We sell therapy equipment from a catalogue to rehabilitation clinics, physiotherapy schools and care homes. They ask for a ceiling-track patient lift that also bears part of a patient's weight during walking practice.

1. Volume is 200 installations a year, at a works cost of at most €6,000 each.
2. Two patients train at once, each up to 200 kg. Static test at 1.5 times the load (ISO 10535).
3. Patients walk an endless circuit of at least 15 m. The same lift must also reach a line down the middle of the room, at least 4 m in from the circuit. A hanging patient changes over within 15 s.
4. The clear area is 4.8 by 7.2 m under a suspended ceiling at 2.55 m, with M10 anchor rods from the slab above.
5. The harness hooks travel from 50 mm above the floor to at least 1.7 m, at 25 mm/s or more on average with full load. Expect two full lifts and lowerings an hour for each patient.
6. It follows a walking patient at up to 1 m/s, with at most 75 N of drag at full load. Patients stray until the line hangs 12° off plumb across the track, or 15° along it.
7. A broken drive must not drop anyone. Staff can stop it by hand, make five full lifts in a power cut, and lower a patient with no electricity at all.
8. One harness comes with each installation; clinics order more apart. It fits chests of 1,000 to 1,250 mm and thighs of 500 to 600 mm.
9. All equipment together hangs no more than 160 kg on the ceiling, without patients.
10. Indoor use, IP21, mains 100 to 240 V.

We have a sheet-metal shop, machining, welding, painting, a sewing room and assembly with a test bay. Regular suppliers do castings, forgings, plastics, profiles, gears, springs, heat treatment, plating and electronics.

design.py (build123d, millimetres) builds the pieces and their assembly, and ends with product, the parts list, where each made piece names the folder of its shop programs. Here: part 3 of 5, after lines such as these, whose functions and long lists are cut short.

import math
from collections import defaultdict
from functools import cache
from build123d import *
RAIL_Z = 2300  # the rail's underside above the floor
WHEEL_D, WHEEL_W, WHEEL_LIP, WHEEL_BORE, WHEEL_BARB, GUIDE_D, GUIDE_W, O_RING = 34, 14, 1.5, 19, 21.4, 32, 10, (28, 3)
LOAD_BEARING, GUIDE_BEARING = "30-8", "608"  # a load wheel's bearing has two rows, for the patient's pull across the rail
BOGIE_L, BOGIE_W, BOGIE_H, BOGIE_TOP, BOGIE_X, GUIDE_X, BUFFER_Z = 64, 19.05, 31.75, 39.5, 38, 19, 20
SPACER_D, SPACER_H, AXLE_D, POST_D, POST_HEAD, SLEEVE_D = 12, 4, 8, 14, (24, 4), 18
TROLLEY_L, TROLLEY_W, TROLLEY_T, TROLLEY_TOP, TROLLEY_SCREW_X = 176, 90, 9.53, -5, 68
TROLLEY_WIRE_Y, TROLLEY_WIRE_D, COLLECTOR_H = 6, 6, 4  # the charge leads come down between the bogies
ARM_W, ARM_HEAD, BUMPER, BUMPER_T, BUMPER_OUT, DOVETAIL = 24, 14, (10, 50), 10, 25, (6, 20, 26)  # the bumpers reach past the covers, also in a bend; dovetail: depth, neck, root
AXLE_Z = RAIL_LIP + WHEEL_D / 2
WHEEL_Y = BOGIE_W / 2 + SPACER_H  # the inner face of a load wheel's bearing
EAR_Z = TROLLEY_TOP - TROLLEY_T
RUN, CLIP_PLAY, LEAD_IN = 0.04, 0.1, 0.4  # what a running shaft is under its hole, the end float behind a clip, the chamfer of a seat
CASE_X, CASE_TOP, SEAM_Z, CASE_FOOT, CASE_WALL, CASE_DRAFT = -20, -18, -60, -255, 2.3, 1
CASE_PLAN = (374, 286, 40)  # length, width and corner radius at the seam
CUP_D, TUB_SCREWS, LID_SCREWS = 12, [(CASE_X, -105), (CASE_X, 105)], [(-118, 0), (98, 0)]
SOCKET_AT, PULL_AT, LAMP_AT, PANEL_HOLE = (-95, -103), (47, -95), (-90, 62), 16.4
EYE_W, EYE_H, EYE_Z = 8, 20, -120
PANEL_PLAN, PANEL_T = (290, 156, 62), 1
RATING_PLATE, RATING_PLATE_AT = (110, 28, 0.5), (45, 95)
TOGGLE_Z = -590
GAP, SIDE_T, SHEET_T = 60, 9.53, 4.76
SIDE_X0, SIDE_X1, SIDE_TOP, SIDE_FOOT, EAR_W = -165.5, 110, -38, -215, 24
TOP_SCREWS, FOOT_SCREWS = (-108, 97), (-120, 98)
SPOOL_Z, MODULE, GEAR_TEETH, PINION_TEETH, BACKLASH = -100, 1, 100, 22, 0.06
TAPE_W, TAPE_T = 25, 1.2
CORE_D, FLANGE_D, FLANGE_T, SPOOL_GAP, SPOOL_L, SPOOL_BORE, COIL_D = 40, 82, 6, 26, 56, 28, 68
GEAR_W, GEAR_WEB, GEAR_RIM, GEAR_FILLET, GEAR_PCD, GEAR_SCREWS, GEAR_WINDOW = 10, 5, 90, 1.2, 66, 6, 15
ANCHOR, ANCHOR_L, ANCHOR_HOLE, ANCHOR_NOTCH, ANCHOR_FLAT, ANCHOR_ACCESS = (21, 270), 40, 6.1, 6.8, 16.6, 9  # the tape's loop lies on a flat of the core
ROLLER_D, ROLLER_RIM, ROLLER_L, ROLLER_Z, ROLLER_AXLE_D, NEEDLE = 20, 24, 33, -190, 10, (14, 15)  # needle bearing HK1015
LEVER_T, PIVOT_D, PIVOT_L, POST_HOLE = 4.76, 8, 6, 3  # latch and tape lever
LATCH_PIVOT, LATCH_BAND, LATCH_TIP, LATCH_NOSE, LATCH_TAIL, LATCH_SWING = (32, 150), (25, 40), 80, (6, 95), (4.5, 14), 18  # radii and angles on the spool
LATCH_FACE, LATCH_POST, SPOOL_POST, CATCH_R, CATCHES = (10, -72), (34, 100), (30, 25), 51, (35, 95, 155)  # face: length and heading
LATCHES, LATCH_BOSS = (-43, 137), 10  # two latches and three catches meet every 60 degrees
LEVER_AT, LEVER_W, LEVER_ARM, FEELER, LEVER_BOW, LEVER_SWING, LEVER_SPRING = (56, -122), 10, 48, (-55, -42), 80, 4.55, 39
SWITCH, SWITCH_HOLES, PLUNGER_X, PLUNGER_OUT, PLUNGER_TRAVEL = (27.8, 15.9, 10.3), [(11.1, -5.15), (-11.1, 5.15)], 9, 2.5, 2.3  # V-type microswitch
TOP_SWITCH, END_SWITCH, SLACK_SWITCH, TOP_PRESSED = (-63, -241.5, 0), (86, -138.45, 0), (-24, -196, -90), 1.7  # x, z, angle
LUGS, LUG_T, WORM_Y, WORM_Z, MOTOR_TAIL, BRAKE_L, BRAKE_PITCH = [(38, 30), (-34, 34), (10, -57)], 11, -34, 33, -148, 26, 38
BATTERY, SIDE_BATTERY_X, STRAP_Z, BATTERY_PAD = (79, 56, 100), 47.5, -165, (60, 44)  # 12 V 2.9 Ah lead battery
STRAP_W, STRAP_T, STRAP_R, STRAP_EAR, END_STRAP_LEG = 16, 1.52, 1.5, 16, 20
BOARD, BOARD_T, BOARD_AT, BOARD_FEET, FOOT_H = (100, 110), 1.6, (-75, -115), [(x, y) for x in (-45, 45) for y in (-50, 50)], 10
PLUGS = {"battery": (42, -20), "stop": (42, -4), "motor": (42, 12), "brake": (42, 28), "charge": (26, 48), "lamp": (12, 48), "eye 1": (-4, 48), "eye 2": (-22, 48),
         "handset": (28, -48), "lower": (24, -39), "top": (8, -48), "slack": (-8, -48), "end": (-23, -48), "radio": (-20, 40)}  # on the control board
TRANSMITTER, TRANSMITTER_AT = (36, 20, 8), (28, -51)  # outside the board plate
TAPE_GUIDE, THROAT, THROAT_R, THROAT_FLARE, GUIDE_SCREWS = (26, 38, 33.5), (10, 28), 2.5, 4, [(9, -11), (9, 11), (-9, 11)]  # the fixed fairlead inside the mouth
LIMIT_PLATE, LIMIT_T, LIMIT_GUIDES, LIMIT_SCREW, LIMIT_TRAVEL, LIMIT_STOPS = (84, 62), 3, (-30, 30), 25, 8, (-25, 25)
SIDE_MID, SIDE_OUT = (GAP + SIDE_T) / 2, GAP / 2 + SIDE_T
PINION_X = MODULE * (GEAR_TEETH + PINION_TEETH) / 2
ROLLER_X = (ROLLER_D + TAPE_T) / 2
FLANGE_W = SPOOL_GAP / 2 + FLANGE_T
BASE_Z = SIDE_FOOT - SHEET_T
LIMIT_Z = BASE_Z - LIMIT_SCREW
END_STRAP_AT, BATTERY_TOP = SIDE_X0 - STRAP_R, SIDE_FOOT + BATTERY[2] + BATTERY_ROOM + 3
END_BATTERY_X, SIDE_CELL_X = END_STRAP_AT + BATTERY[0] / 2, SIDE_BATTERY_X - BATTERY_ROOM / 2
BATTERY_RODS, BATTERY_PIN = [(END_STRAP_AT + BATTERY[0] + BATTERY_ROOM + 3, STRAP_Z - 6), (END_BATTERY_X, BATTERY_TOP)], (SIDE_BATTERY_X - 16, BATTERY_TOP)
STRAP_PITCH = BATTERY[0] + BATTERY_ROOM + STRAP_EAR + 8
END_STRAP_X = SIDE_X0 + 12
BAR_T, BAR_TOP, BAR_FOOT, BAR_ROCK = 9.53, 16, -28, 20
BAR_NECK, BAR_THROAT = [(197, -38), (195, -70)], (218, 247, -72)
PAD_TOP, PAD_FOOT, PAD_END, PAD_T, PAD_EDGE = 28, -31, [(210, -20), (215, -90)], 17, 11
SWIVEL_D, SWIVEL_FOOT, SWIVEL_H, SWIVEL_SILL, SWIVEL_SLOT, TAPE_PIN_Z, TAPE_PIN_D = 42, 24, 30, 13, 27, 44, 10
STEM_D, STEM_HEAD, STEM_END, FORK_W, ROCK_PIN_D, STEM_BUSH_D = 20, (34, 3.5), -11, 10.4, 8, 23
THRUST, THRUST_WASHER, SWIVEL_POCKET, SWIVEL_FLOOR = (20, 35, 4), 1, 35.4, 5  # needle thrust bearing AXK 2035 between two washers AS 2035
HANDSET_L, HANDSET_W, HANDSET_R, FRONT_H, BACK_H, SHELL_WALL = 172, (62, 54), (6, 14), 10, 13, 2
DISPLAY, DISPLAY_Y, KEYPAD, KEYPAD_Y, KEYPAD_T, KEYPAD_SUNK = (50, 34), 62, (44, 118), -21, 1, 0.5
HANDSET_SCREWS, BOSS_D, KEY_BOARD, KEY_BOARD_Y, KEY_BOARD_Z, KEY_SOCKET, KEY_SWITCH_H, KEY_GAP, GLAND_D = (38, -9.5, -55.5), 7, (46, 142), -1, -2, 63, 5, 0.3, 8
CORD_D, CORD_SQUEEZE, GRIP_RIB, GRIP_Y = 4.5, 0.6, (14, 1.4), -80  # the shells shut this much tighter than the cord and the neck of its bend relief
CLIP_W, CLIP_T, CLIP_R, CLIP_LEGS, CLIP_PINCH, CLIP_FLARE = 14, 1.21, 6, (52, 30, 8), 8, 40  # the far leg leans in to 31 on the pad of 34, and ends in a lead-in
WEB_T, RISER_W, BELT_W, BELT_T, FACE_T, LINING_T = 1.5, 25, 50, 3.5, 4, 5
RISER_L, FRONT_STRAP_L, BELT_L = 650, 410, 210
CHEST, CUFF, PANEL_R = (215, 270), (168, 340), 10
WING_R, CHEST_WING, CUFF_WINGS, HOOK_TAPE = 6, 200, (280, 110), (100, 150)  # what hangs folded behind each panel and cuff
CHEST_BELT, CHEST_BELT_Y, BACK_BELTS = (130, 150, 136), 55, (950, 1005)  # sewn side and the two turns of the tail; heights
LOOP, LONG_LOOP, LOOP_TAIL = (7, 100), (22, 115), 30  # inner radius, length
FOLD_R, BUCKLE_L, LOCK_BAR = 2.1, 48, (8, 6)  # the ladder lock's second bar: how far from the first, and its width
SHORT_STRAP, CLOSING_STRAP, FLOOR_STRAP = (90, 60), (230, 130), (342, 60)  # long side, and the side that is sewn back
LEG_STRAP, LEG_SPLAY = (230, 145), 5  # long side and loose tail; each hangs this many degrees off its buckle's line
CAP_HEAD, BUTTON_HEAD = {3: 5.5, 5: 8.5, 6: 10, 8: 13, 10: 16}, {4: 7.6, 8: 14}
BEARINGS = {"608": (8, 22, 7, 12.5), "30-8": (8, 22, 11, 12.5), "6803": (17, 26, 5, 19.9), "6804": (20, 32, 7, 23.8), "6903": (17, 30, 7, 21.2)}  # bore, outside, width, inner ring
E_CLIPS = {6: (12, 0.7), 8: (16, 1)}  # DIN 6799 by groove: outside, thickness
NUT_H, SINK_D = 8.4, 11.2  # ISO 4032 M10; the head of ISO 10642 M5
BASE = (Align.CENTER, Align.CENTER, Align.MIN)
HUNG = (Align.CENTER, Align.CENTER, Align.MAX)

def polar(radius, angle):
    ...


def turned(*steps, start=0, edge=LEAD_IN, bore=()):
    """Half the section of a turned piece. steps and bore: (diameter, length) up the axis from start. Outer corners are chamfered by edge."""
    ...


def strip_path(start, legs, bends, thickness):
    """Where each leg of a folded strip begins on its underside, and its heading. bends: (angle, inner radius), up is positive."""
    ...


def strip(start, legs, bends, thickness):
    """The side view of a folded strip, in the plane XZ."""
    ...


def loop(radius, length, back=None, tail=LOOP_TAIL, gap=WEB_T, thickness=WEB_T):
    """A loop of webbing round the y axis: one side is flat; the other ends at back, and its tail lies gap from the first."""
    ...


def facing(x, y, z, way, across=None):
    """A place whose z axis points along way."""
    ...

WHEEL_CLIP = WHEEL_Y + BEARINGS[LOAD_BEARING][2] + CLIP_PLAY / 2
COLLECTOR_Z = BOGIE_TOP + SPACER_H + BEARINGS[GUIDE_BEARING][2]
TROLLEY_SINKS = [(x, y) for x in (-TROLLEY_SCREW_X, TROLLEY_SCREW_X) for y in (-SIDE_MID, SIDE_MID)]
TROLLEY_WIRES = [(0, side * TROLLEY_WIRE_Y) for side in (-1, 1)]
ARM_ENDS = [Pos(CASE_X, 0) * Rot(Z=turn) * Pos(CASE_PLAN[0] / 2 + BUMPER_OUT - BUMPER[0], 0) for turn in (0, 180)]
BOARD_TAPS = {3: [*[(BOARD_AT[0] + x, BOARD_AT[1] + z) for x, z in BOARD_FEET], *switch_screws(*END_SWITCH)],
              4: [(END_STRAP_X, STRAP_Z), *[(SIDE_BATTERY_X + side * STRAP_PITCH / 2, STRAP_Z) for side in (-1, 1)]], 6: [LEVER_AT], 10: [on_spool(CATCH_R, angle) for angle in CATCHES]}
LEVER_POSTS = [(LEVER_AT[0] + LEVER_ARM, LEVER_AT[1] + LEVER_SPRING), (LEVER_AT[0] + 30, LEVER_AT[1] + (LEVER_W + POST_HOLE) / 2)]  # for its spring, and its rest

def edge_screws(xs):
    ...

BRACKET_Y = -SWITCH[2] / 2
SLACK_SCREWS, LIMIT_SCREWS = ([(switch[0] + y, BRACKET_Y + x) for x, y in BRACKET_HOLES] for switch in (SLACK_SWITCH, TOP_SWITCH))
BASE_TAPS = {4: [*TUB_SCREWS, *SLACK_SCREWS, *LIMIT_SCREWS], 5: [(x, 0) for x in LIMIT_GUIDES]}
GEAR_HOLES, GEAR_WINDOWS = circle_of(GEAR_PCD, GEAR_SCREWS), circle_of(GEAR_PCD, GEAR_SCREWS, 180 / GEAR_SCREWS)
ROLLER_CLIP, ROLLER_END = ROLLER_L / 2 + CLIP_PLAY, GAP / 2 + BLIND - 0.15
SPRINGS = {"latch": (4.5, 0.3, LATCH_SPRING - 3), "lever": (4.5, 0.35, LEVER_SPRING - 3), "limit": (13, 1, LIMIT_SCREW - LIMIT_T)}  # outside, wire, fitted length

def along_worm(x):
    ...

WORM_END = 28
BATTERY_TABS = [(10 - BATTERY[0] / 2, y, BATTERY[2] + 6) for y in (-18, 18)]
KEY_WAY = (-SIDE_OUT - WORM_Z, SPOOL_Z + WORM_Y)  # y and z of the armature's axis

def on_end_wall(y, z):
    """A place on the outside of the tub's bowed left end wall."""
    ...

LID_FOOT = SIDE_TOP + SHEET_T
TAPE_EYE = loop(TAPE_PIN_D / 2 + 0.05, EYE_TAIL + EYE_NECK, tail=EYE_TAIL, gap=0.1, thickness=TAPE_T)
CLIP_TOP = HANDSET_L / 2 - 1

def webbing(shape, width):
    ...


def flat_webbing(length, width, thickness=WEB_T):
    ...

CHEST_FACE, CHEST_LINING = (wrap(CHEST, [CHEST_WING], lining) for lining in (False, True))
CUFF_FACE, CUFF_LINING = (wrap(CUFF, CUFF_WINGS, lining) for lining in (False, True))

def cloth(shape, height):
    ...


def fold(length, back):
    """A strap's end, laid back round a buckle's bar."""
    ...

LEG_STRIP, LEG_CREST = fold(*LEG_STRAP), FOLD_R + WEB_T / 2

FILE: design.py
def make_leg_strap():
    """Is sewn to the cuff, and runs a little askew through its buckle's ladder lock. The loose tail lets out 100 and takes in 130."""
    with BuildPart() as under:  # the room of the long side, up to the crest of the fold
        with Locations((0, 0, -FOLD_R)):
            Box(3 * LEG_STRAP[0], 3 * BELT_W, 2 * WEB_T, align=HUNG)
        Box(2 * LEG_CREST, 3 * BELT_W, FOLD_R, align=(Align.MIN, Align.CENTER, Align.MAX))
    sides = []
    for splay, mode in ((LEG_SPLAY, Mode.INTERSECT), (-LEG_SPLAY, Mode.SUBTRACT)):
        with BuildPart() as side:
            extrude(strip(*LEG_STRIP), BELT_W, both=True)
            add(under.part, mode=mode)
            with Locations(Pos(LEG_CREST, 0) * Rot(Z=splay)):
                Box(3 * LEG_STRAP[0], BELT_W, BELT_W, mode=Mode.INTERSECT)
        sides.append(side.part)
    with BuildPart() as strap:
        add(sides)
    return strap.part


def make_closing_strap():
    return webbing(fold(*CLOSING_STRAP), BELT_W)


def make_cuff_strap():
    return webbing(fold(*FLOOR_STRAP), BELT_W)


def doubled(shape, length):
    """A strap whose tail is folded back on itself once more."""
    start, legs, bends, thickness = shape
    return start, (*legs, length), [*bends, (-180, thickness)], thickness


CHEST_BELT_STRIP = doubled(loop(FOLD_R, CHEST_BELT[0], CHEST_BELT[1], CHEST_BELT[1] - 8, 0.1), CHEST_BELT[2])


def make_chest_belt():
    """Runs through its buckle's ladder lock; the folded tail lets out 250."""
    return webbing(CHEST_BELT_STRIP, BELT_W)


def make_hook_tape():
    return flat_webbing(*HOOK_TAPE)


def make_chest_panel():
    return cloth(CHEST_FACE, CHEST[0])


def make_chest_lining():
    return cloth(CHEST_LINING, CHEST[0])


def make_cuff():
    return cloth(CUFF_FACE, CUFF[0])


def make_cuff_lining():
    return cloth(CUFF_LINING, CUFF[0])


def make_buckle():
    """A side-release buckle for 50 mm webbing, shut. At its far end a second bar presses the strap's tail on its loaded side: a ladder lock."""
    with BuildPart() as buckle:
        with BuildSketch():
            with Locations((4, 0)):
                RectangleRounded(4 + BUCKLE_L + sum(LOCK_BAR), BELT_W + 10, 3, align=(Align.MAX, Align.CENTER))
            with Locations((0, 0), (-BUCKLE_L, 0)):
                Rectangle(2 * LOCK_BAR[0], BELT_W + 4, mode=Mode.SUBTRACT)
            with Locations(*[(-BUCKLE_L / 2, side * (BELT_W / 2 + 14)) for side in (-1, 1)]):
                Circle(14, mode=Mode.SUBTRACT)
        extrude(amount=4.5, both=True)
        with Locations((-BUCKLE_L, 0, WEB_T - FOLD_R + 0.1)):
            Box(BUCKLE_L, BELT_W + 4, 9, align=(Align.MAX, Align.CENTER, Align.MAX), mode=Mode.SUBTRACT)
        with Locations(*[facing(x, 0, 0, (0, 1, 0)) for x in (0, -BUCKLE_L)]):
            Cylinder(FOLD_R - 0.05, BELT_W + 6)
    return buckle.part


def buckle_half(socket):
    """One half of an open side-release buckle, about its strap's bar."""
    with BuildPart() as half:
        with BuildSketch():
            with Locations((-4, 0)):
                RectangleRounded(BUCKLE_L - 6 if socket else 16, BELT_W + 10, 3, align=(Align.MIN, Align.CENTER))
            if not socket:
                with Locations(*[(10, y) for y in (-21, 0, 21)]):
                    RectangleRounded(26, 6, 2, align=(Align.MIN, Align.CENTER))
            Rectangle(14, BELT_W + 2, mode=Mode.SUBTRACT)
        extrude(amount=3.5, both=True)
        if socket:
            with Locations((12, 0)):
                Box(BUCKLE_L, BELT_W + 2, 4, align=(Align.MIN, Align.CENTER, Align.CENTER), mode=Mode.SUBTRACT)
        with Locations(facing(0, 0, 0, (0, 1, 0))):
            Cylinder(FOLD_R - 0.05, BELT_W + 4)
    return half.part


# ======================================================================== standard parts

def hex_socket(across, top, depth):
    with BuildSketch(Plane.XY.offset(top)) as socket:
        RegularPolygon(across / 2, 6, major_radius=False)
    extrude(socket.sketch, -depth, mode=Mode.SUBTRACT)


def cap_screw(d, length):
    with BuildPart() as screw:
        revolve(turned((d, length), (CAP_HEAD[d], d), start=-length, edge=0.3))
        hex_socket({3: 2.5, 5: 4, 6: 5, 8: 6, 10: 8}[d], d, d / 2)
    return screw.part


def button_screw(d, length):
    with BuildPart() as screw:
        Cylinder(d / 2, length, align=HUNG)
        Cylinder(BUTTON_HEAD[d] / 2, 0.55 * d, align=BASE)
        fillet(screw.edges().sort_by(Axis.Z)[-1], 0.45 * d)
        hex_socket(0.625 * d, 0.55 * d, 0.35 * d)
    return screw.part


def countersunk_screw(d, length):
    with BuildPart() as screw:
        Cylinder(d / 2, length, align=HUNG)
        Cone(d / 2, SINK_D / 2, (SINK_D - d) / 2, align=HUNG)
        hex_socket(3, 0, 2)
    return screw.part


def pan_screw(d, length):
    with BuildPart() as screw:
        Cylinder(d / 2, length, align=HUNG)
        Cylinder(2.75, 2.4, align=BASE)
        fillet(screw.edges().sort_by(Axis.Z)[-1], 1.2)
        with Locations((0, 0, 2.4), Pos(0, 0, 2.4) * Rot(Z=90)):
            Box(2.8, 0.7, 2.4, mode=Mode.SUBTRACT)
    return screw.part


def hexagon_bolt(d, length):
    with BuildPart() as bolt:
        with BuildSketch():
            RegularPolygon(6.5, 6, major_radius=False)
        extrude(amount=5.3)
        Cylinder(d / 2, length, align=HUNG)
    return bolt.part


def shoulder_screw(d, shoulder, thread, length):
    """ISO 7379; the shoulder seats on z = 0."""
    with BuildPart() as screw:
        revolve(turned((thread, length), (d - 0.04, shoulder), (d + 4, 4.5), start=-length, edge=0.3))
        hex_socket(d / 2, shoulder + 4.5, 3)
    return screw.part


def headless_screw(d, length):
    """DIN 427: a plain shank with a slot, threaded at its tip."""
    with BuildPart() as screw:
        revolve(turned((d, length), start=-length))
        Box(d, 1, 4, mode=Mode.SUBTRACT)
    return screw.part


def nut(d, across, height):
    with BuildPart() as part:
        with BuildSketch():
            RegularPolygon(across / 2, 6, major_radius=False)
            Circle(d / 2, mode=Mode.SUBTRACT)
        extrude(amount=height)
    return part.part


def ring(bore, outside, height):
    with BuildPart() as part:
        revolve(turned((outside, height), bore=[(bore, height)], edge=0))
    return part.part


def pin(d, length, start=0):
    with BuildPart() as part:
        revolve(turned((d, length), start=start))
    return part.part


def spring_post(length):
    """DIN 1469: a grooved pin with a neck for the spring's hook."""
    with BuildPart() as post:
        revolve(turned((POST_HOLE, length - 2.8), (POST_HOLE / 2, 1.2), (POST_HOLE, 1.6), edge=0.15))
    return post.part


def bearing_ring(name, inner):
    bore, outside, width, land = BEARINGS[name]
    with BuildPart() as part:
        if inner:  # with its row of balls
            revolve(turned((land, width / 3), (land + 2, width / 3), (land, width / 3), bore=[(bore, width)], edge=0.3))
        else:
            revolve(turned((outside, width), bore=[(land + 0.2, width / 3 - 0.02), (land + 2.1, width / 3 + 0.04), (land + 0.2, width / 3 - 0.02)], edge=0.3))
    return part.part


def e_clip(groove):
    outside, thickness = E_CLIPS[groove]
    with BuildPart() as clip:
        with BuildSketch():
            Circle(outside / 2)
            Circle(groove / 2, mode=Mode.SUBTRACT)
            Rectangle(outside, 0.88 * groove, align=(Align.MIN, Align.CENTER), mode=Mode.SUBTRACT)
        extrude(amount=thickness)
    return clip.part


def o_ring(bore, cord):
    with BuildPart() as part:
        Torus((bore + cord) / 2, cord / 2)
    return part.part


# ======================================================================== putting it together

PLACES, BODIES, LISTS = defaultdict(list), defaultdict(list), defaultdict(list)
UP, DOWN, FLIP = (0, 0, 1), (0, 0, -1), Rot(X=180)


def listed(vector):
    return [round(v, 4) for v in vector]


def join(kind, first, *others):
    LISTS["joins"] += [[first, other, kind] for other in others]


def stops(joint, *ends):
    LISTS["stops"] += [{"joint": joint, "at": at, "between": pair} for at, *pair in ends]


class Bench:
    """A group of pieces that is put together in one place. Places, points and ways are given in the bench's own frame."""

    def __init__(self, name, at, body):
        self.name, self.at, self.body, self.steps = name, at, body, []

    def aside(self, name, at=Location(), body=None):
        return Bench(f"{self.name} {name}", self.at * at, body or self.body)

    def within(self, at):
        """The same group, measured from another frame."""
        bench = Bench(self.name, self.at * at, self.body)
        bench.steps = self.steps
        return bench

    def point(self, *point):
        return listed((self.at * Pos(*point)).position)

    def way(self, way, place=Location()):
        return listed((self.at * place * Pos(*way)).position - (self.at * place).position)

    def copy(self, piece, place, body=None):
        PLACES[piece].append(self.at * place)
        name = f"{piece}-{len(PLACES[piece])}"
        BODIES[body or self.body].append(name)
        return name

    def put(self, names, way, travel, **how):
        self.steps.append({"put": names, **({"from": way, "travel": travel} if self.steps and "in_place" not in how else {}), **how})

    def fit(self, piece, *places, way=UP, travel=30, body=None, **how):
        """Copies of a piece; each comes from way, in the piece's own frame."""
        names, by_way = [], defaultdict(list)
        for place in places:
            names.append(self.copy(piece, place, body))
            by_way[tuple(self.way(way, place))].append(names[-1])
        for direction, some in by_way.items():
            self.put(some, list(direction), travel, **how)
        return names if len(names) > 1 else names[0]

    def unit(self, parts, place, way=UP, travel=30):
        """The parts of one bought unit: (piece, body), or (piece, body, its place in the unit)."""
        names = [self.copy(piece, place * (inside[0] if inside else Location()), body) for piece, body, *inside in parts]
        self.put(names, self.way(way, place), travel)
        return names

    def bearing(self, size, place, outer, inner, way=UP):
        return self.unit([(f"Bearing {size} outer", outer), (f"Bearing {size} inner", inner)], place, way, BEARINGS[size][2] + 5)

    def take(self, group, way, travel, frame=None, **how):
        """A finished group comes from way, in this bench's frame or in another's."""
        self.steps.append({"group": group.name, "steps": group.steps})
        self.put(["@" + group.name], (frame or self).way(way), travel, **how)

    def joint(self, name, kind, on, at, axis, moves=None, **more):
        LISTS["joints"].append({"name": name, "type": kind, "on": on, "moves": moves or name, "at": self.point(*at), "axis": self.way(axis), **more})

    def spring(self, piece, kind, start, end, side=None):
        """A coil spring between two (body, point); a pull spring is hooked on posts of 3 there, and comes from side."""
        a, b = Vector(*start[1]), Vector(*end[1])
        along, length = (b - a).normalized(), SPRINGS[kind][2]
        a += along * (((b - a).length - length) / 2)
        name = self.fit(piece, facing(*a, along, side), way=(1, 0, 0) if side else UP, body=start[0])
        LISTS["springs"].append({"copy": name, "from": [start[0], self.point(*a)], "to": [end[0], self.point(*(a + along * length))]})

    def cable(self, d, finish, *corners, bodies=()):
        """A cable along straight runs with round corners. bodies: of the first corners, where they aren't the bench's."""
        points, through = [Vector(*corner) for corner in corners], []
        for k, point in enumerate(points):
            body = bodies[k] if k < len(bodies) else self.body
            runs = [b - a for a, b in zip(points, points[1:])][max(k - 1, 0):k + 1]
            if len(runs) == 1 or runs[0].get_angle(runs[1]) < 1:
                through.append([body, self.point(*point), self.way(runs[0].normalized())])
                continue
            back = min(4 * d * math.tan(math.radians(runs[0].get_angle(runs[1]) / 2)), *(0.48 * run.length for run in runs))
            through += [[body, self.point(*(point + run.normalized() * side * back)), self.way(run.normalized())] for side, run in zip((-1, 1), runs)]
        LISTS["cables"].append({"d": d, "finish": finish, "through": through})


def on_top(z, spots):
    return [Pos(x, y, z) for x, y in spots]


def from_below(z, spots):
    return [Pos(x, y, z) * FLIP for x, y in spots]


def build_wheel(bench, name, piece, place, bogie):
    """A tyre on its bearing, slid onto its axle after a spacer."""
    bearing = GUIDE_BEARING if piece == "Guide wheel" else LOAD_BEARING
    bench.fit("Wheel spacer", place * Pos(Z=-SPACER_H), body=bogie)
    wheel = Bench(name, bench.at * place, name)
    tyre = wheel.fit(piece, Location())
    join("snap", tyre, wheel.bearing(bearing, Location(), name, bogie)[0])
    if piece == "Guide wheel":
        wheel.fit("O-ring", Pos(Z=GUIDE_W / 2 - WHEEL_LIP), in_place="opened")
    bench.within(place).take(wheel, UP, 20)
    wheel.joint(name, "hinge", bogie, (0, 0, BEARINGS[bearing][2] / 2), UP)
    return tyre


def build_trolley(hoist, rail):
    """The plate with its two bogies; each has two load wheels, two guide wheels, a buffer and one pole's collector."""
    trolley = hoist.aside("trolley")
    plate = trolley.fit("Trolley plate", Pos(Z=EAR_Z))
    trolley.fit("Grommet", *on_top(EAR_Z, TROLLEY_WIRES))
    join("glue", plate, *trolley.fit("Bumper", *[end * Pos(Z=EAR_Z + (TROLLEY_T - BUMPER_T) / 2) for end in ARM_ENDS]))
    for end, turn in (("front", 0), ("rear", 180)):
        bogie, at = f"{hoist.name} {end} bogie", Rot(Z=turn) * Pos(BOGIE_X, 0)
        here = trolley.within(at)
        join("press", plate, here.fit("Post bush", Pos(Z=EAR_Z), way=DOWN))
        here.body = bogie
        post = here.fit("Bogie post", Location(), way=DOWN, travel=75)
        # The sleeve turns on its post, and rolls on the slot's edge when the patient pulls aside.
        here.fit("Post sleeve", Pos(Z=TROLLEY_TOP + 0.15), travel=50, body=f"{bogie} sleeve")
        here.joint(f"{bogie} sleeve", "hinge", bogie, (0, 0, 0), UP)
        block = here.aside(f"{end} bogie")
        body = block.fit("Bogie", Location())
        block.fit("Buffer", facing(BOGIE_L / 2, 0, BUFFER_Z, (1, 0, 0)))
        for k, x in enumerate((GUIDE_X, -GUIDE_X)):
            build_wheel(block, f"{bogie} guide {k + 1}", "Guide wheel", Pos(x, 0, BOGIE_TOP + SPACER_H), bogie)
        block.fit("Collector", Pos(Z=COLLECTOR_Z))
        block.fit("Screw M8x25", *on_top(COLLECTOR_Z + COLLECTOR_H, [(-GUIDE_X, 0), (GUIDE_X, 0)]))
        here.take(block, UP, 40)
        here.fit("Wheel axle", facing(0, 0, AXLE_Z, (0, 1, 0)), travel=60)
        for k, side in enumerate((-1, 1)):
            name, seat = f"{bogie} wheel {k + 1}", facing(0, side * WHEEL_Y, AXLE_Z, (0, side, 0), UP)
            tyre = build_wheel(here, name, "Load wheel", seat, bogie)
            here.fit("E-clip 6", seat * Pos(Z=WHEEL_CLIP - WHEEL_Y + 0.02), way=(-1, 0, 0), travel=4.5)
            LISTS["couples"].append({"follows": name, "drive": f"{hoist.name} travel", "friction": True, "between": [rail, tyre]})
        # A bogie turns only in a bend, where the rail turns with it; on a straight its guide wheels hold it within 4 degrees
        here.joint(bogie, "hinge", hoist.body, (0, 0, TROLLEY_TOP - TROLLEY_T / 2), UP, range=[-10, 10])
    return trolley


def build_spool(frame):
    """Spool, gear, tape and overspeed latches, on the two bearings of the fixed axle."""
    winch = f"{frame.body} winch"
    bench = frame.aside("spool", Pos(0, SPOOL_Z), winch)
    spool = bench.fit("Spool", Location())
    bench.fit("Spool spacer", Location(), travel=60, body=frame.body)
    for turn in (Location(), FLIP):
        join("press", spool, bench.bearing("6804", turn * Pos(Z=SPOOL_L / 2 - BEARINGS["6804"][2]), winch, frame.body)[0])
    gear = bench.fit("Spool gear", Pos(Z=FLANGE_W))
    bench.fit("Screw M5x10", *on_top(FLANGE_W + GEAR_WEB, GEAR_HOLES))
    bench.fit("Tape", Location(), in_place="wound")
    bench.fit("Anchor screw", Pos(*polar(*ANCHOR), FLANGE_W - 0.2 - ANCHOR_L) * FLIP, travel=50)
    for number, turn in enumerate(LATCHES, 1):
        side, latch_body = bench.within(Rot(Z=turn)), f"{frame.body} latch {number}"
        latch = side.fit("Overspeed latch", Pos(Z=-FLANGE_W - 0.12 - LEVER_T), way=DOWN, body=latch_body)
        join("press", spool, side.fit("Latch pin", *from_below(-FLANGE_W, [polar(*LATCH_PIVOT)])))
        join("press", latch, side.fit("Spring post 10", *from_below(-FLANGE_W - 0.2, [polar(*LATCH_POST)]), body=latch_body))
        join("press", spool, side.fit("Spring post 15", *from_below(4.8 - FLANGE_W, [polar(*SPOOL_POST)])))
        side.spring("Latch spring", "latch", (winch, (*polar(*SPOOL_POST), -FLANGE_W - 8)), (latch_body, (*polar(*LATCH_POST), -FLANGE_W - 8)), DOWN)
        side.joint(latch_body, "hinge", winch, (*polar(*LATCH_PIVOT), -FLANGE_W - LEVER_T / 2), UP, range=[0, LATCH_SWING])
        stops(latch_body, (0, latch, spool), (LATCH_SWING, latch, spool))
    bench.fit("Spool axle", Location(), travel=80, body=frame.body)
    bench.fit("Shim", Pos(Z=SPOOL_L / 2), FLIP * Pos(Z=SPOOL_L / 2), body=frame.body)
    return bench, spool, gear


def build_switch(bench, name, presser, pressed=0, way=UP):
    """A limit switch at the bench's origin; presser holds its plunger in by pressed."""
    switch, plunger = bench.unit([("Limit switch", None), ("Limit switch plunger", name, Pos(0, -pressed))], Location(), way)
    bench.joint(name, "slide", bench.body, (PLUNGER_X, SWITCH[1] / 2, SWITCH[2] / 2), (0, -1, 0), range=[-pressed, round(PLUNGER_TRAVEL - pressed, 1)])
    LISTS["followers"].append({"joint": name, "between": [plunger, presser], "toward": -1})
    return switch


def build_board_side(frame, shaft):
    """The side plate that carries the latch's catches, the tape lever and the lower limit switch."""
    lever_body, inside = f"{frame.body} tape lever", -GAP / 2
    bench = frame.aside("board side")
    plate = bench.fit("Board plate", Pos(Z=-SIDE_OUT))
    outer, inner = bench.bearing("6803", Pos(PINION_X, SPOOL_Z, inside - BEARINGS["6803"][2]), None, f"{frame.body} pinion")
    join("press", shaft, inner)
    join("press", plate, outer, bench.fit("Grooved pin 6x45", Pos(*BATTERY_PIN, inside) * FLIP))
    bench.fit("Catch screw", *on_top(inside, BOARD_TAPS[10]))
    posts = bench.fit("Spring post 15", *on_top(inside - 4.8, LEVER_POSTS))
    join("press", plate, *posts)
    arm = bench.aside("lever", Pos(*LEVER_AT, inside + 0.12), lever_body)
    lever = arm.fit("Tape lever", Location())
    join("press", lever, arm.fit("Grooved pin 6x45", Pos(*FEELER)), arm.fit("Spring post 10", Pos(LEVER_ARM, 0)))
    bench.take(arm, UP, 30)
    bench.fit("Pivot screw", Pos(*LEVER_AT, inside))
    bench.spring("Lever spring", "lever", (frame.body, (*LEVER_POSTS[0], inside + 8)), (lever_body, (LEVER_POSTS[0][0], LEVER_AT[1], inside + 8)), UP)
    seat = bench.within(Pos(*END_SWITCH[:2], inside))
    switch = build_switch(seat, f"{frame.body} lower limit", lever)
    seat.fit("Screw M3x16", *on_top(SWITCH[2], SWITCH_HOLES))
    arm.joint(lever_body, "hinge", frame.body, (0, 0, LEVER_T / 2), UP, range=[-LEVER_SWING, 0], holds_by="load")
    stops(lever_body, (-LEVER_SWING, lever, switch), (0, lever, posts[1]))
    return bench

def build_winch(hoist, lift_range):
    """Worm gearmotor and brake, 22 to 100 teeth, the spool, and the roller that leads the tape under the trolley."""
    name = hoist.name
    winch, pinion, armature, roller_body = (f"{name} {part}" for part in ("winch", "pinion", "armature", "roller"))
    frame = hoist.within(Location(Plane.XZ))
    drive = Pos(PINION_X, SPOOL_Z) * Rot(Z=180 / PINION_TEETH)
    plate = frame.fit("Motor plate", Pos(Z=GAP / 2))
    outer, inner = frame.bearing("6903", Pos(PINION_X, SPOOL_Z, GAP / 2), None, pinion, DOWN)
    shaft = frame.fit("Drive shaft", drive, way=DOWN, travel=70, body=pinion)
    join("press", plate, outer)
    join("press", shaft, inner)
    frame.fit("Key", drive, way=(1, 0, 0), travel=10, body=pinion)
    spool_bench, spool, gear = build_spool(frame)
    frame.take(spool_bench, DOWN, 90)
    guide = frame.aside("roller", Pos(ROLLER_X, ROLLER_Z), roller_body)
    join("press", guide.fit("Guide roller", Location()), guide.fit("Needle bearing", Pos(Z=-NEEDLE[1] / 2)))
    guide.fit("Roller axle", Location(), travel=70, body=name)
    guide.fit("E-clip 8", Pos(Z=ROLLER_CLIP + 0.02), FLIP * Pos(Z=ROLLER_CLIP + 0.02), way=(-1, 0, 0), travel=15, body=name)
    frame.take(guide, DOWN, 30)
    frame.fit("Battery rod", *on_top(-35, BATTERY_RODS), way=DOWN)
    frame.take(build_board_side(frame, shaft), DOWN, 70)
    ends = [Pos(0, SPOOL_Z) * turn * Pos(Z=SIDE_OUT) for turn in (Location(), FLIP)]
    frame.fit("Axle washer", *ends)
    frame.fit("Bolt M8x16", *[end * Pos(Z=2) for end in ends])
    seat = Pos(PINION_X, SPOOL_Z, SIDE_OUT)
    motor = frame.aside("motor", seat)
    case, wheel, rotor = motor.unit([("Gearmotor", None), ("Worm wheel", pinion, Rot(Z=180 / PINION_TEETH)), ("Armature", armature, along_worm(WORM_END))], Location())
    tail = motor.within(along_worm(MOTOR_TAIL))
    join("glue", rotor, tail.fit("Brake hub", Pos(Z=1), body=armature))
    tail.unit([("Brake", None), ("Brake disc", armature)], Location())
    tail.fit("Screw M3x30", *on_top(BRAKE_L, [(-BRAKE_PITCH / 2, 0), (BRAKE_PITCH / 2, 0)]), travel=40)
    frame.take(motor, UP, 60)
    frame.fit("Screw M5x20", *[seat * place for place in on_top(LUG_T, LUGS)])
    frame.joint(winch, "hinge", name, (0, SPOOL_Z, 0), DOWN, range=[round(end / TAPE_PER_DEGREE, 1) for end in lift_range])
    frame.joint(pinion, "hinge", name, (PINION_X, SPOOL_Z, 0), DOWN)
    frame.joint(roller_body, "hinge", name, (ROLLER_X, ROLLER_Z, 0), UP)
    tail.joint(armature, "hinge", name, (0, 0, -60), UP)
    LISTS["couples"] += [{"follows": pinion, "drive": winch, "ratio": -GEAR_TEETH / PINION_TEETH, "between": [shaft, gear]},
                         {"follows": armature, "drive": pinion, "ratio": WORM_RATIO, "between": [rotor, wheel], "unit": True},
                         {"follows": f"{name} lift", "drive": winch, "ratio": TAPE_PER_DEGREE, "drum": spool}]
    LISTS["drives"].append({"joint": winch, "by": [case, wheel], "rated": WINCH_RATED, "peak": 120, "speed": round(6 * GEARMOTOR_RPM * PINION_TEETH / GEAR_TEETH), "brake": True})


WORM_RATIO, GEARMOTOR_RPM, WINCH_RATED = 60, 45, 79  # 18 N m through 22 to 100 teeth at 97%, in EP2 grease; the tape makes 29 mm/s
TAPE_PER_DEGREE = 0.49  # the mean of a radius that grows from 21 to 35, and to 39 over the anchor, where 200 kg and the bar ask 77 N m


def build_base(hoist, number):
    """The bottom plate with the slack switch, the fairlead and the sprung limit plate."""
    limit_body = f"{hoist.name} limit plate"
    base = hoist.aside("base")
    plate = base.fit("Bottom plate", Pos(Z=BASE_Z))

    def on_bracket(name, piece, spot, z, way):
        """Gives the bracket's group, and the same group measured from its switch."""
        group = base.aside(name)
        group.fit(piece, facing(spot[0], BRACKET_Y, z, way, (0, 1, 0)))
        return group, group.within(Pos(spot[0], -BRACKET_Y, spot[1]) * Location(Plane.XZ) * Rot(Z=spot[2]))

    def bolt_on(switch):
        switch.fit("Screw M3x16", *from_below(0, SWITCH_HOLES))
        switch.fit("Lock nut M3", *on_top(SWITCH[2] + STRAP_T, SWITCH_HOLES), travel=8)

    group, switch = on_bracket("slack switch", "Slack bracket", SLACK_SWITCH, SIDE_FOOT, UP)
    switch.fit("Slack switch", Location(), way=DOWN)
    bolt_on(switch)
    base.take(group, UP, 30)
    base.fit("Screw M4x6", *on_top(SIDE_FOOT + STRAP_T, SLACK_SCREWS), travel=45)
    base.fit("Tape guide", Pos(Z=BASE_Z), way=DOWN)
    base.fit("Screw M4x16", *on_top(SIDE_FOOT, GUIDE_SCREWS), travel=45)
    for x in LIMIT_GUIDES:
        base.spring("Limit spring", "limit", (base.body, (x, 0, BASE_Z)), (limit_body, (x, 0, LIMIT_Z + LIMIT_T)))
    limit = base.fit("Limit plate", Pos(Z=LIMIT_Z), way=DOWN, travel=45, body=limit_body)
    screws = base.fit("Guide screw", *from_below(BASE_Z, BASE_TAPS[5]), travel=45)
    base.joint(limit_body, "slide", base.body, (0, 0, LIMIT_Z), UP, range=[0, LIMIT_TRAVEL])
    stops(limit_body, (0, limit, screws[0]), (LIMIT_TRAVEL, limit, plate))
    LISTS["followers"].append({"joint": limit_body, "between": [limit, f"Swivel body-{number}"], "toward": -1})
    group, switch = on_bracket("upper limit", "Limit bracket", TOP_SWITCH, BASE_Z, DOWN)
    build_switch(switch, f"{hoist.name} upper limit", limit, TOP_PRESSED, DOWN)
    bolt_on(switch)
    base.take(group, DOWN, 45)
    base.fit("Screw M4x6", *from_below(BASE_Z - STRAP_T, LIMIT_SCREWS), travel=45)
    hoist.take(base, DOWN, 60)
    hoist.fit("Screw M4x12", *from_below(BASE_Z, edge_screws(FOOT_SCREWS)))


def build_board(bench, piece="Control board"):
    bench.fit("Standoff", *on_top(0, BOARD_FEET))
    bench.fit(piece, Pos(Z=FOOT_H))
    bench.fit("Screw M3x6", *on_top(FOOT_H + BOARD_T, BOARD_FEET))


def panel_part(bench, piece, place, wall=CASE_WALL):
    """A socket, switch or lamp with an M16 barrel, through a cover's wall."""
    bench.fit(piece, place, travel=35)
    bench.fit("Panel nut", place * Pos(Z=-wall) * FLIP)


def build_hoist(number, at, rail, lift_range):
    name = f"hoist {number}"
    hoist = Bench(name, at, name)
    build_winch(hoist, lift_range)
    build_base(hoist, number)
    build_board(hoist.within(facing(BOARD_AT[0], SIDE_OUT, BOARD_AT[1], (0, 1, 0), (-1, 0, 0))))
    join("glue", f"Board plate-{number}", hoist.fit("Transmitter", facing(TRANSMITTER_AT[0], SIDE_OUT, TRANSMITTER_AT[1], (0, 1, 0), (1, 0, 0))))
    cell, level = hoist.aside("side battery", Pos(SIDE_CELL_X, SIDE_OUT + BATTERY[1] / 2, SIDE_FOOT)), STRAP_Z - SIDE_FOOT
    join("glue", cell.fit("Battery", Location()), *cell.fit("Battery cushion", Pos(BATTERY_PIN[0] - SIDE_CELL_X, 0, BATTERY[2]) * Rot(Z=90),
                                                            facing(0, BATTERY[1] / 2, level, (0, 1, 0), (1, 0, 0)), facing(BATTERY[0] / 2, 0, level, (1, 0, 0), (0, 1, 0))))
    hoist.take(cell, (0, 1, 0), 70)
    strap = facing(SIDE_BATTERY_X, SIDE_OUT, STRAP_Z, (0, 1, 0), (1, 0, 0))
    hoist.fit("Side strap", strap, travel=70)
    hoist.fit("Screw M4x8", *[strap * Pos(side * STRAP_PITCH / 2, 0, STRAP_T) for side in (-1, 1)])
    cell = hoist.aside("battery", Pos(END_BATTERY_X, 0, SIDE_FOOT))
    join("glue", cell.fit("Battery", Location()), *cell.fit("Battery pad", *[facing(0, side * BATTERY[1] / 2, 28, (0, side, 0), (1, 0, 0)) for side in (-1, 1)]),
         *cell.fit("Battery cushion", Pos(Z=BATTERY[2]) * Rot(Z=90), facing(BATTERY[0] / 2, 0, BATTERY_RODS[0][1] - SIDE_FOOT, (1, 0, 0), (0, 1, 0))))
    hoist.take(cell, (-1, 0, 0), 90)
    hoist.fit("End strap", facing(END_STRAP_AT, 0, STRAP_Z, (0, 1, 0), (-1, 0, 0)), way=(1, 0, 0))
    hoist.fit("Screw M4x8", *[facing(END_STRAP_X, side * (SIDE_OUT + STRAP_T), STRAP_Z, (0, side, 0)) for side in (-1, 1)])
    hoist.fit("Top plate", Pos(Z=SIDE_TOP), travel=40)
    hoist.fit("Screw M4x12", *on_top(LID_FOOT, edge_screws(TOP_SCREWS)))
    lid = hoist.aside("lid")
    lid.fit("Lid", Location())
    panel_part(lid, "Lamp", Pos(*LAMP_AT, CASE_TOP))
    hoist.take(lid, UP, 70)
    hoist.fit("Screw M4x8", *on_top(LID_FOOT + CASE_WALL, LID_SCREWS))
    hoist.take(build_trolley(hoist, rail), UP, 40)
    hoist.fit("Screw M5x20 countersunk", *on_top(TROLLEY_TOP, TROLLEY_SINKS))
    tub = hoist.aside("tub")
    shell = tub.fit("Tub", Location())
    join("glue", shell, tub.fit("Panel", Pos(Z=CASE_FOOT - PANEL_T), way=DOWN), tub.fit("Rating plate", *from_below(CASE_FOOT, [RATING_PLATE_AT])),
         tub.fit("Foot edge", Location(), way=DOWN))
    for side in (-1, 1):
        join("glue", shell, tub.fit("Infrared eye", facing(CASE_X + side * (CASE_PLAN[0] / 2 - 1), 0, EYE_Z, (side, 0, 0), UP)))
    tub.fit("Tub plug", on_end_wall(*KEY_WAY))
    panel_part(tub, "Handset socket", Pos(*SOCKET_AT, CASE_FOOT) * FLIP)
    panel_part(tub, "Stop switch", Pos(*PULL_AT, CASE_FOOT) * FLIP)
    hoist.take(tub, DOWN, 220)
    hoist.fit("Screw M4x8", *from_below(BASE_Z - CASE_WALL, TUB_SCREWS), travel=55)
    plug = Pos(*SOCKET_AT, CASE_FOOT - 3) * FLIP
    join("glue", hoist.fit("Handset plug", plug), hoist.fit("Plug sleeve", plug, travel=45))
    wire_hoist(hoist)
    return hoist


def wire_hoist(hoist):
    # The tub's five leads end in plugs, and each has a loop that lets the tub down by 220.
    # The wires are tied to the plates with adhesive clips, which aren't drawn
    def to_board(plug, d, finish, *way, bodies=(), pole=(0, 0)):
        """pole: where a single wire's terminal lies from the middle of its plug."""
        x, z = BOARD_AT[0] - PLUGS[plug][0] + pole[0], BOARD_AT[1] + PLUGS[plug][1] + pole[1]
        hoist.cable(d, finish, *way, (x, way[-1][1], z), (x, SIDE_OUT + FOOT_H + BOARD_T + 2 * any(pole), z), bodies=bodies)

    (end_minus, end_plus), (side_minus, side_plus) = ([(x + dx, y + dy, SIDE_FOOT + dz) for dx, dy, dz in BATTERY_TABS] for x, y in ((END_BATTERY_X, 0), (SIDE_CELL_X, SIDE_OUT + BATTERY[1] / 2)))
    over = lambda tab, z: (*tab[:2], z)
    motor_y, switch_y, can_z = -SIDE_OUT - WORM_Z, (GAP - SWITCH[2]) / 2, SPOOL_Z + WORM_Y
    end_z, top_z = END_SWITCH[1] + 1, TOP_SWITCH[1] + 1
    to_board("battery", 3, "black plastic", end_minus, over(end_minus, -84), (-156, 80, -84), (-146, 80, -138), pole=(0, -2.54))
    to_board("battery", 3, "red plastic", side_plus, over(side_plus, -88), (-12, 104, -88), (-40, 104, -132), pole=(0, 2.54))
    hoist.cable(3, "blue plastic", end_plus, over(end_plus, -94), (-160, 112, -94), (-10, 112, -78), over(side_minus, -78), side_minus)
    to_board("motor", 5, "black plastic", (0, motor_y, can_z + 31), (0, motor_y, -70), (-146, motor_y, -70), (-146, 92, -70), (-146, 92, -103))
    to_board("brake", 3, "black plastic", (-100, motor_y, can_z + 24), (-100, motor_y, -82), (-141, motor_y, -82), (-141, 74, -82))
    to_board("stop", 5, "red plastic", (*PULL_AT, CASE_FOOT + 26), (*PULL_AT, -196), (110, PULL_AT[1], -196), (110, -60, -196), (-110, -60, -196), (-156, PULL_AT[1], -196),
             (-156, PULL_AT[1], -60), (-156, 100, -60), (-156, 100, -119))
    to_board("lower", 4, "grey plastic", (PULL_AT[0] - 5, PULL_AT[1], CASE_FOOT + 26), (PULL_AT[0] - 5, PULL_AT[1], -207), (-140, -85, -207), (-140, -58, -207), (-88, -58, -227), (-88, 80, -227))
    to_board("handset", 3, "grey plastic", (*SOCKET_AT, CASE_FOOT + 18), (*SOCKET_AT, -224), (-170, -90, -224), (-170, -60, -224), (-103, -60, -224), (-103, 70, -224))
    to_board("top", 2, "grey plastic", (TOP_SWITCH[0] - 20, 0, top_z), (-94, 0, top_z), (-94, 76, top_z), (-76, 76, -200))
    to_board("end", 2, "grey plastic", (END_SWITCH[0] - 20, switch_y, end_z), (60, switch_y, end_z), (54, switch_y, -174), (-45, switch_y, -174), (-59, switch_y, -192), (-59, 76, -192))
    to_board("slack", 2, "grey plastic", (SLACK_SWITCH[0] + 1, 0, -176), (SLACK_SWITCH[0] + 1, 0, -164), (-73, 0, -164), (-73, 0, -192), (-73, 82, -192))
    x, y, z = TRANSMITTER_AT[0] - TRANSMITTER[0] / 2, SIDE_OUT + TRANSMITTER[2] / 2, TRANSMITTER_AT[1]
    to_board("radio", 2, "grey plastic", (x, y, z), (x - 12, y, z), (x - 30, 70, z - 24))
    for side, finish in ((1, "red plastic"), (-1, "black plastic")):
        to_board("lamp", 1.5, finish, *[(LAMP_AT[0] + 3 * side, LAMP_AT[1], z) for z in (CASE_TOP - 16, -48)], pole=(1.25 * side, 0))
    for plug, side in (("eye 1", -1), ("eye 2", 1)):
        x = CASE_X + side * (CASE_PLAN[0] / 2 - 13)
        bend = x - side * 16
        to_board(plug, 2, "grey plastic", (x, 0, EYE_Z), (bend, 0, EYE_Z), (bend, 0, -170), (bend, 45, -170), (bend, 45, -50), (bend, 84, -50), (BOARD_AT[0] - PLUGS[plug][0], 84, -50))
    for (x, y), end, finish in zip(TROLLEY_WIRES, ("rear", "front"), ("black plastic", "red plastic")):
        side, z = math.copysign(1, y), COLLECTOR_Z + COLLECTOR_H - 1
        to_board("charge", 2, finish, (side * 10, y, z), (x, y, z), (x, y, -1), (x, y, -28), (side * 14, y, -28), (side * 14, 55 + 2 * side, -28),
                 (-50, 55 + 2 * side, -28), (-66, 76 + 2 * side, -42), bodies=[f"{hoist.name} {end} bogie"] * 2, pole=(1.25 * side, 0))
    cap = (SOCKET_AT[0] + 8, SOCKET_AT[1] + 28, CASE_FOOT - 26)  # clear of the plug's sleeve
    hoist.fit("Dust cap", Pos(*cap) * FLIP * Pos(Z=16) * FLIP, way=DOWN)
    hoist.cable(1.5, "black plastic", (SOCKET_AT[0] + 11, SOCKET_AT[1], CASE_FOOT - 2), (cap[0] + 16, SOCKET_AT[1], CASE_FOOT - 5), (*cap[:2], CASE_FOOT - 14), cap)


def build_handset(bar, x):
    """The handset hangs on the pad by its clip. Gives the bench, and the clip."""
    (end, drop) = PAD_END[0][0], PAD_TOP - PAD_END[0][1]
    radius = (end**2 + drop**2) / (2 * drop)
    slope = math.degrees(math.asin(x / radius))
    crown = Pos(0, 0, PAD_TOP - radius) * Rot(Y=slope) * Pos(0, 0, radius) * Rot(Y=-0.6 * slope)
    bench = bar.aside("handset", crown * Location(Plane.XZ) * Pos(0, -CLIP_TOP, BACK_H + CLIP_T + PAD_T + 0.5))
    front = bench.fit("Handset front", Location())
    join("glue", front, bench.fit("Keypad", Pos(Z=FRONT_H - KEYPAD_SUNK)), bench.fit("Display", Pos(0, DISPLAY_Y, FRONT_H - SHELL_WALL), way=DOWN))
    bench.fit("Key board", Pos(Z=KEY_BOARD_Z), way=DOWN)
    bench.fit("Bend relief", facing(0, -HANDSET_L / 2 - 0.1, 0, (0, -1, 0), UP), way=(-1, 0, 0))
    bench.fit("Handset back", Rot(Y=180))
    clip = bench.fit("Handset clip", facing(0, CLIP_TOP, -BACK_H, DOWN, (0, 1, 0)))
    bench.fit("Tapping screw", *[Pos(0, y, -BACK_H - CLIP_T * (k == 0)) * FLIP for k, y in enumerate(HANDSET_SCREWS)])
    y, z = KEY_BOARD_Y + KEY_SOCKET + 6, KEY_BOARD_Z - 2
    bench.cable(2, "grey plastic", (0, y, z), (0, y + 9, z), (0, y + 9, FRONT_H - SHELL_WALL - 1.5))
    return bench, clip


def coiled_cord(hoist, handset, lift_body, drop):
    """From the key board, down into a hanging coil, and up to the plug."""
    start, plug = Vector(handset.point(0, -HANDSET_L / 2 - 26, 0)), Vector(hoist.point(*SOCKET_AT, CASE_FOOT - 55))
    down, radius, pitch = Vector(*DOWN), 9.5, 8
    across = Vector(plug.X - start.X, plug.Y - start.Y)
    way, half, first, last = across.normalized(), across.length / 2, 75, drop + 290
    top, normal = start + down * drop, across.normalized().cross(down)
    bodies, out = [handset.body] * 3, Vector(handset.way((0, -1, 0)))
    points = [(Vector(handset.point(0, KEY_BOARD_Y - KEY_SOCKET - 6, KEY_BOARD_Z - 2)), out), (start - out * 33, out), (start, out), (top + way * -radius - down * 12, down)]
    for k in range(int((first + math.pi * half + last) / pitch) * 4):
        s = k * pitch / 4
        turn = min(max(s - first, 0) / half, math.pi)
        heading, outward = down * math.cos(turn) + way * math.sin(turn), down * math.sin(turn) - way * math.cos(turn)
        centre = top + down * min(s, first) + way * half + outward * half + heading * max(s - first - math.pi * half, 0)
        c, n = polar(1, 90 * k)
        points.append((centre + (outward * c + normal * n) * radius, ((normal * c - outward * n) * radius + heading * (pitch / 2 / math.pi)).normalized()))
    points += [(centre - down * 25, -down), (plug, -down)]
    bodies += [lift_body] * (len(points) - 4) + [hoist.body]
    LISTS["cables"].append({"d": CORD_D, "finish": "white plastic", "through": [[body, listed(point), listed(way)] for body, (point, way) in zip(bodies, points)]})


def hang_tape(hoist, lift_body, eye_z):
    """The tape from its coil over the guide roller to the sewn eye, as ribs of its thickness side by side."""
    centres, radii = (Vector(0, SPOOL_Z), Vector(ROLLER_X, ROLLER_Z)), ((COIL_D + TAPE_T) / 2, ROLLER_X)
    span = centres[1] - centres[0]
    normal = math.degrees(math.atan2(span.Y, span.X) + math.acos(sum(radii) / span.length))
    run = [(centres[0] + Vector(*polar(radii[0], normal)), polar(1, normal - 90)), (centres[1] - Vector(*polar(radii[1], normal)), polar(1, normal - 90)),
           (Vector(0, ROLLER_Z), (0, -1)), (Vector(0, SIDE_FOOT - SHEET_T / 2), (0, -1)), (Vector(0, eye_z), (0, -1))]
    ribs = int(TAPE_W / TAPE_T / 2)
    for rib in sorted(range(-ribs, ribs + 1), key=abs):
        y = rib * (TAPE_W - TAPE_T) / (2 * ribs)
        through = [[body, hoist.point(at.X, y, at.Y), hoist.way((way[0], 0, way[1]))] for body, (at, way) in zip([hoist.body] * 4 + [lift_body], run)]
        LISTS["cables"].append({"d": TAPE_T, "finish": "black fabric", "through": through})


def build_bar(room, hoist, pose, lift_range):
    """Swivel, bar and pad, hung in the tape's eye; then the handset and the stop cord."""
    _, _, height, swivel, rock, handset_x, drop = pose
    lift, swing, stem_body, bar_body, toggle_body = (f"{hoist.name} {part}" for part in ("lift", "swing", "swivel", "rock", "toggle"))
    hook = hoist.aside("bar", Pos(Z=height - RAIL_Z), swing)
    turned_to = hook.within(Rot(Z=swivel))
    bar = turned_to.within(Rot(Y=-rock))
    bar.body = bar_body
    join("press", hook.fit("Swivel body", Location()), hook.fit("Swivel bush", Location(), travel=40))
    hook.unit([("Thrust bearing", None), ("Thrust washer", stem_body, Pos(Z=THRUST[2] - THRUST_WASHER))], Pos(Z=SWIVEL_FOOT + SWIVEL_FLOOR), travel=40)
    stem = turned_to.fit("Swivel stem", Location(), travel=85, body=stem_body)
    bushed = bar.aside("bushed", Location(Plane.XZ))
    plate = bushed.fit("Bar", Location())
    join("press", plate, bushed.fit("Rock bush", Location()))
    bar.take(bushed, DOWN, 40)
    across = facing(0, 0, 0, (0, 1, 0), UP)
    turned_to.fit("Rock pin", across, way=DOWN, body=stem_body)
    turned_to.fit("E-clip 6", across * Pos(Z=STEM_D / 2 + CLIP_PLAY + 0.02), way=(-1, 0, 0), travel=10, body=stem_body)
    pads = bar.fit("Pad", Location(Plane.XZ), Rot(Z=180) * Location(Plane.XZ))
    join("glue", plate, *pads)
    bar.fit("Pad plug", *[facing(0, side * PAD_T, 0, (0, side, 0)) for side in (-1, 1)])
    lean = math.degrees(math.atan2(TAPE_PIN_D / 2, -TAPE_EYE[0][0]))
    hook.fit("Tape eye", Pos(Z=TAPE_PIN_Z) * Rot(Y=90 + lean), way=(-1, 0, 0), travel=40, body=lift)
    hook.fit("Tape spacer", *[facing(0, side * (TAPE_W + 0.3) / 2, TAPE_PIN_Z, (0, side, 0), UP) for side in (-1, 1)], way=(1, 0, 0))
    hook.fit("Tape pin", Pos(Z=TAPE_PIN_Z) * across, way=DOWN, travel=60)
    hook.fit("E-clip 8", Pos(Z=TAPE_PIN_Z) * across * Pos(Z=SWIVEL_D / 2 + CLIP_PLAY + 0.02), way=(-1, 0, 0), travel=15)
    room.take(hook, DOWN, 100)
    handset, clip = build_handset(bar, handset_x)
    room.take(handset, (0, 1, 0), 45, handset)
    join("rests", clip, *pads)
    coiled_cord(hoist, handset, lift, drop)
    hang_tape(hoist, lift, height - RAIL_Z + TAPE_PIN_Z + math.hypot(TAPE_PIN_D / 2, TAPE_EYE[0][0]))
    # the cord hangs plumb unless the bar pushes it aside
    side = Vector(*polar(1, swivel + 90))
    clear = Vector(*PULL_AT).dot(side)
    toggle = Vector(*PULL_AT, TOGGLE_Z) + side * (PAD_T + 8 - clear) * (abs(clear) < PAD_T + 8)
    knob = Bench(hoist.name, hoist.at, toggle_body)
    knob.steps = room.steps
    knob.fit("Toggle", Pos(toggle), way=DOWN)
    knob.cable(2, "red fabric", (*PULL_AT, CASE_FOOT - 15), (toggle.X, toggle.Y, height - RAIL_Z + 40), toggle - Vector(0, 0, 14), bodies=[hoist.body] * 2)
    # The toggle swings on its cord from the switch, which it pulls with 15 N
    knob.joint(toggle_body, "ball", hoist.body, toggle, UP, slack=True)
    # The stroke is the hoist's own; under this low ceiling the bar meets the floor first, and the slack switch stops it.
    hoist.joint(lift, "cord", hoist.body, (0, 0, SIDE_FOOT - SHEET_T / 2), DOWN, range=lift_range)
    hook.joint(swing, "hinge", lift, (0, 0, TAPE_PIN_Z), (0, 1, 0), slack=True)
    hook.joint(stem_body, "hinge", swing, (0, 0, SWIVEL_FOOT + SWIVEL_FLOOR / 2), UP)
    turned_to.joint(bar_body, "hinge", stem_body, (0, 0, 0), (0, -1, 0), range=[-BAR_ROCK - rock, BAR_ROCK - rock], holds_by="load")
    stops(bar_body, (-BAR_ROCK - rock, plate, stem), (BAR_ROCK - rock, plate, stem))
    LISTS["tools"].append({"on": plate, "at": bar.point(0, 0, BAR_THROAT[2]), "payload_kg": 200})
    return bar, plate


def build_harness(room, bar, plate):
    """The harness as it hangs open on the near bar."""
    # Unfolded, the vest's wings go round the chest and two buckled belts shut them, for girths of 890 to 1,390. Each cuff is 770 long,
    # and its hook tape grips its loop-pile face, for thighs of 450 to 670. Straps are woven polyester webbing: 10 kN at 25 wide, 20 kN at 50.
    bench = Bench("harness", Location(), bar.body)
    turn, fold_r = Rot(Z=180), FOLD_R + WEB_T

    def flat(x, z, tilt, depth):
        return facing(x, -depth, z, (0, -1, 0), (-polar(1, tilt)[1], 0, polar(1, tilt)[0]))

    def sewn(piece, place, to, way=UP, travel=30):
        name = bench.fit(piece, place, way=way, travel=travel)
        join("sew", name, *to)
        return name

    def buckled(place, way, upper, lower=None):
        """A buckle under one strap or between two; place lies on the cloth that they are sewn to, and way leads off it."""
        group = Bench(f"buckle {len(PLACES['Buckle']) + 1}", place * Rot(X=0 if way == UP else 180) * Pos(Z=fold_r), bench.body)
        buckle = group.fit("Buckle", Location())
        straps = [group.fit(piece, at, in_place="threaded") for piece, at in ((upper, turn), (lower, Pos(-BUCKLE_L, 0))) if piece]
        for strap in straps:
            join("tie", strap, buckle)  # round the buckle's bar: a leg strap is held by the ladder lock, the others are sewn back
        bench.take(group, *((UP, 30) if way == UP else ((-1, 0, 0), 200)), group)
        return straps

    def padded(piece, lining, place, side, way):
        """side: where the fold is, left (1) or right (-1). Gives face, lining and their own place."""
        at = place * facing(0, 0, 0, DOWN, (0, side, 0))
        back = bench.fit(lining, at, way=way, travel=240)
        return sewn(piece, at, [back], (0, -side, 0), 240), back, at

    def vest_half(place, side, buckle):
        face, lining, at = padded("Chest panel", "Chest lining", place, side, (1, 0, 0))
        bar_x, wing_z = CHEST_FACE[0][0] + CHEST_FACE[1][0] - CHEST_BELT[0], 2 * WING_R + LINING_T + FACE_T
        for y in (-CHEST_BELT_Y, CHEST_BELT_Y):
            group = Bench(f"chest belt {len(PLACES['Chest belt']) + 1}", at * Pos(bar_x, y, wing_z + fold_r) * turn, bench.body)
            half, belt = group.fit(buckle, Location()), group.fit("Chest belt", Location(), in_place="threaded")
            join("tie", belt, half)
            join("sew", face, belt)
            bench.take(group, UP, 30, group)
        return face, lining

    backs = LOOP[0], WEB_T - LOOP[0]  # the depth of the left and the right lining's back
    right = vest_half(flat(-70, 1001, 20, backs[1]), -1, "Buckle socket")
    belts = [sewn("Back belt", flat(-315, z, 90, backs[0] - BELT_T), right[:1]) for z in BACK_BELTS]  # each laps both halves by 90 or more
    left = vest_half(flat(-355, 975, -13, backs[0]), 1, "Buckle tongue")
    join("sew", left[1], *belts)
    for side, (face, lining), back, cuff_at, straps, hanging, end in ((1, left, backs[0], (-450, 556, -10), ((-472, 862, -20), (-313, 828, 2)), (-268, 390), "Cuff strap"),
                                                                   (-1, right, backs[1], (-8, 574, 10), ((-110, 848, 2), (26, 898, 20)), (-166, 362), None)):
        pairs = [buckled(flat(*strap, back), DOWN, "Short strap", "Leg strap") for strap in straps]
        _, cuff, at = padded("Cuff", "Cuff lining", flat(*cuff_at, back), side, (0, -side, 0))
        last = strip_path(*CUFF_LINING)[-1][0]
        sewn("Hook tape", at * Pos(last.X + CUFF_WINGS[1] - 5, 0, last.Y + LINING_T), [cuff])
        join("sew", lining, *[short for short, _ in pairs])
        join("sew", cuff, *[leg for _, leg in pairs], buckled(flat(*hanging, 0, back), DOWN, "Closing strap", end)[0])
    front = backs[0] + LINING_T + FACE_T
    join("sew", left[0], *buckled(flat(-512, 822, -8, front), UP, "Closing strap"))
    for at, panel in ((flat(-258, 1035, -3.5, front), left[0]), (flat(-192, 1050, -0.5, backs[1]) * FLIP, right[1])):
        strap = sewn("Front strap", at, [panel], (1, 0, 0), 100)
        eye = at * Pos(LOOP_TAIL - FRONT_STRAP_L - LOOP[1], 0, LOOP[0] + 2 * WEB_T) * turn
        yellow = sewn("Yellow loop", eye, [strap])
        sewn("Long loop", eye * facing(LONG_LOOP[1] - LOOP_TAIL, -RISER_W / 2 - LONG_LOOP[0] - WEB_T, LOOP[0], (0, -1, 0), (1, 0, 0)), [yellow], (0, 1, 0))
        sewn("Blue loop", at * Pos(LOOP_TAIL + 12 - FRONT_STRAP_L, -3, LOOP[0] + 2 * WEB_T) * turn, [strap])
    loops = []
    for side, tilt, panel in ((-1, 2.8, left[1]), (1, -5.8, right[1])):
        seat = [Vector(bar.point(side * (BAR_THROAT[0] + BAR_THROAT[1]) / 2 + x, 0, BAR_THROAT[2])) for x in (-RISER_W / 2, RISER_W / 2)]
        up, middle = Vector(-polar(1, tilt)[1], 0, polar(1, tilt)[0]), (seat[0] + seat[1]) / 2
        centre = middle + up * (max((edge - middle).dot(up) for edge in seat) - math.sqrt(LOOP[0] ** 2 - (BAR_T / 2) ** 2))
        at = flat(centre.X, centre.Z, tilt, 0) * Rot(X=90 - 90 * side)
        inner = at * Pos(Z=-LOOP[0])
        riser = sewn("Riser", inner * Pos(LOOP_TAIL - LOOP[1], 0), [panel], (1, 0, 0), 240)
        loops.append(sewn("Yellow loop", at, [riser], (1, 0, 0)))
        behind, askew = (inner, 1) if side > 0 else (inner * Pos(Z=WEB_T) * FLIP, 0)
        sewn("Blue loop", behind * Pos(-LOOP[1] - 12, -4 * askew, -LOOP[0] - WEB_T) * Rot(Z=-6 * askew) * FLIP, [riser])
        sewn("Long loop", behind * Pos(-LOOP[1] - 12, -RISER_W / 2) * Rot(X=-70 if side > 0 else -35) * Pos(-LONG_LOOP[1], -RISER_W / 2, -LONG_LOOP[0] - WEB_T) * turn * FLIP, [riser])
    for loop_name in loops:
        join("rests", loop_name, plate)
    room.take(bench, UP, 30, along=plate)
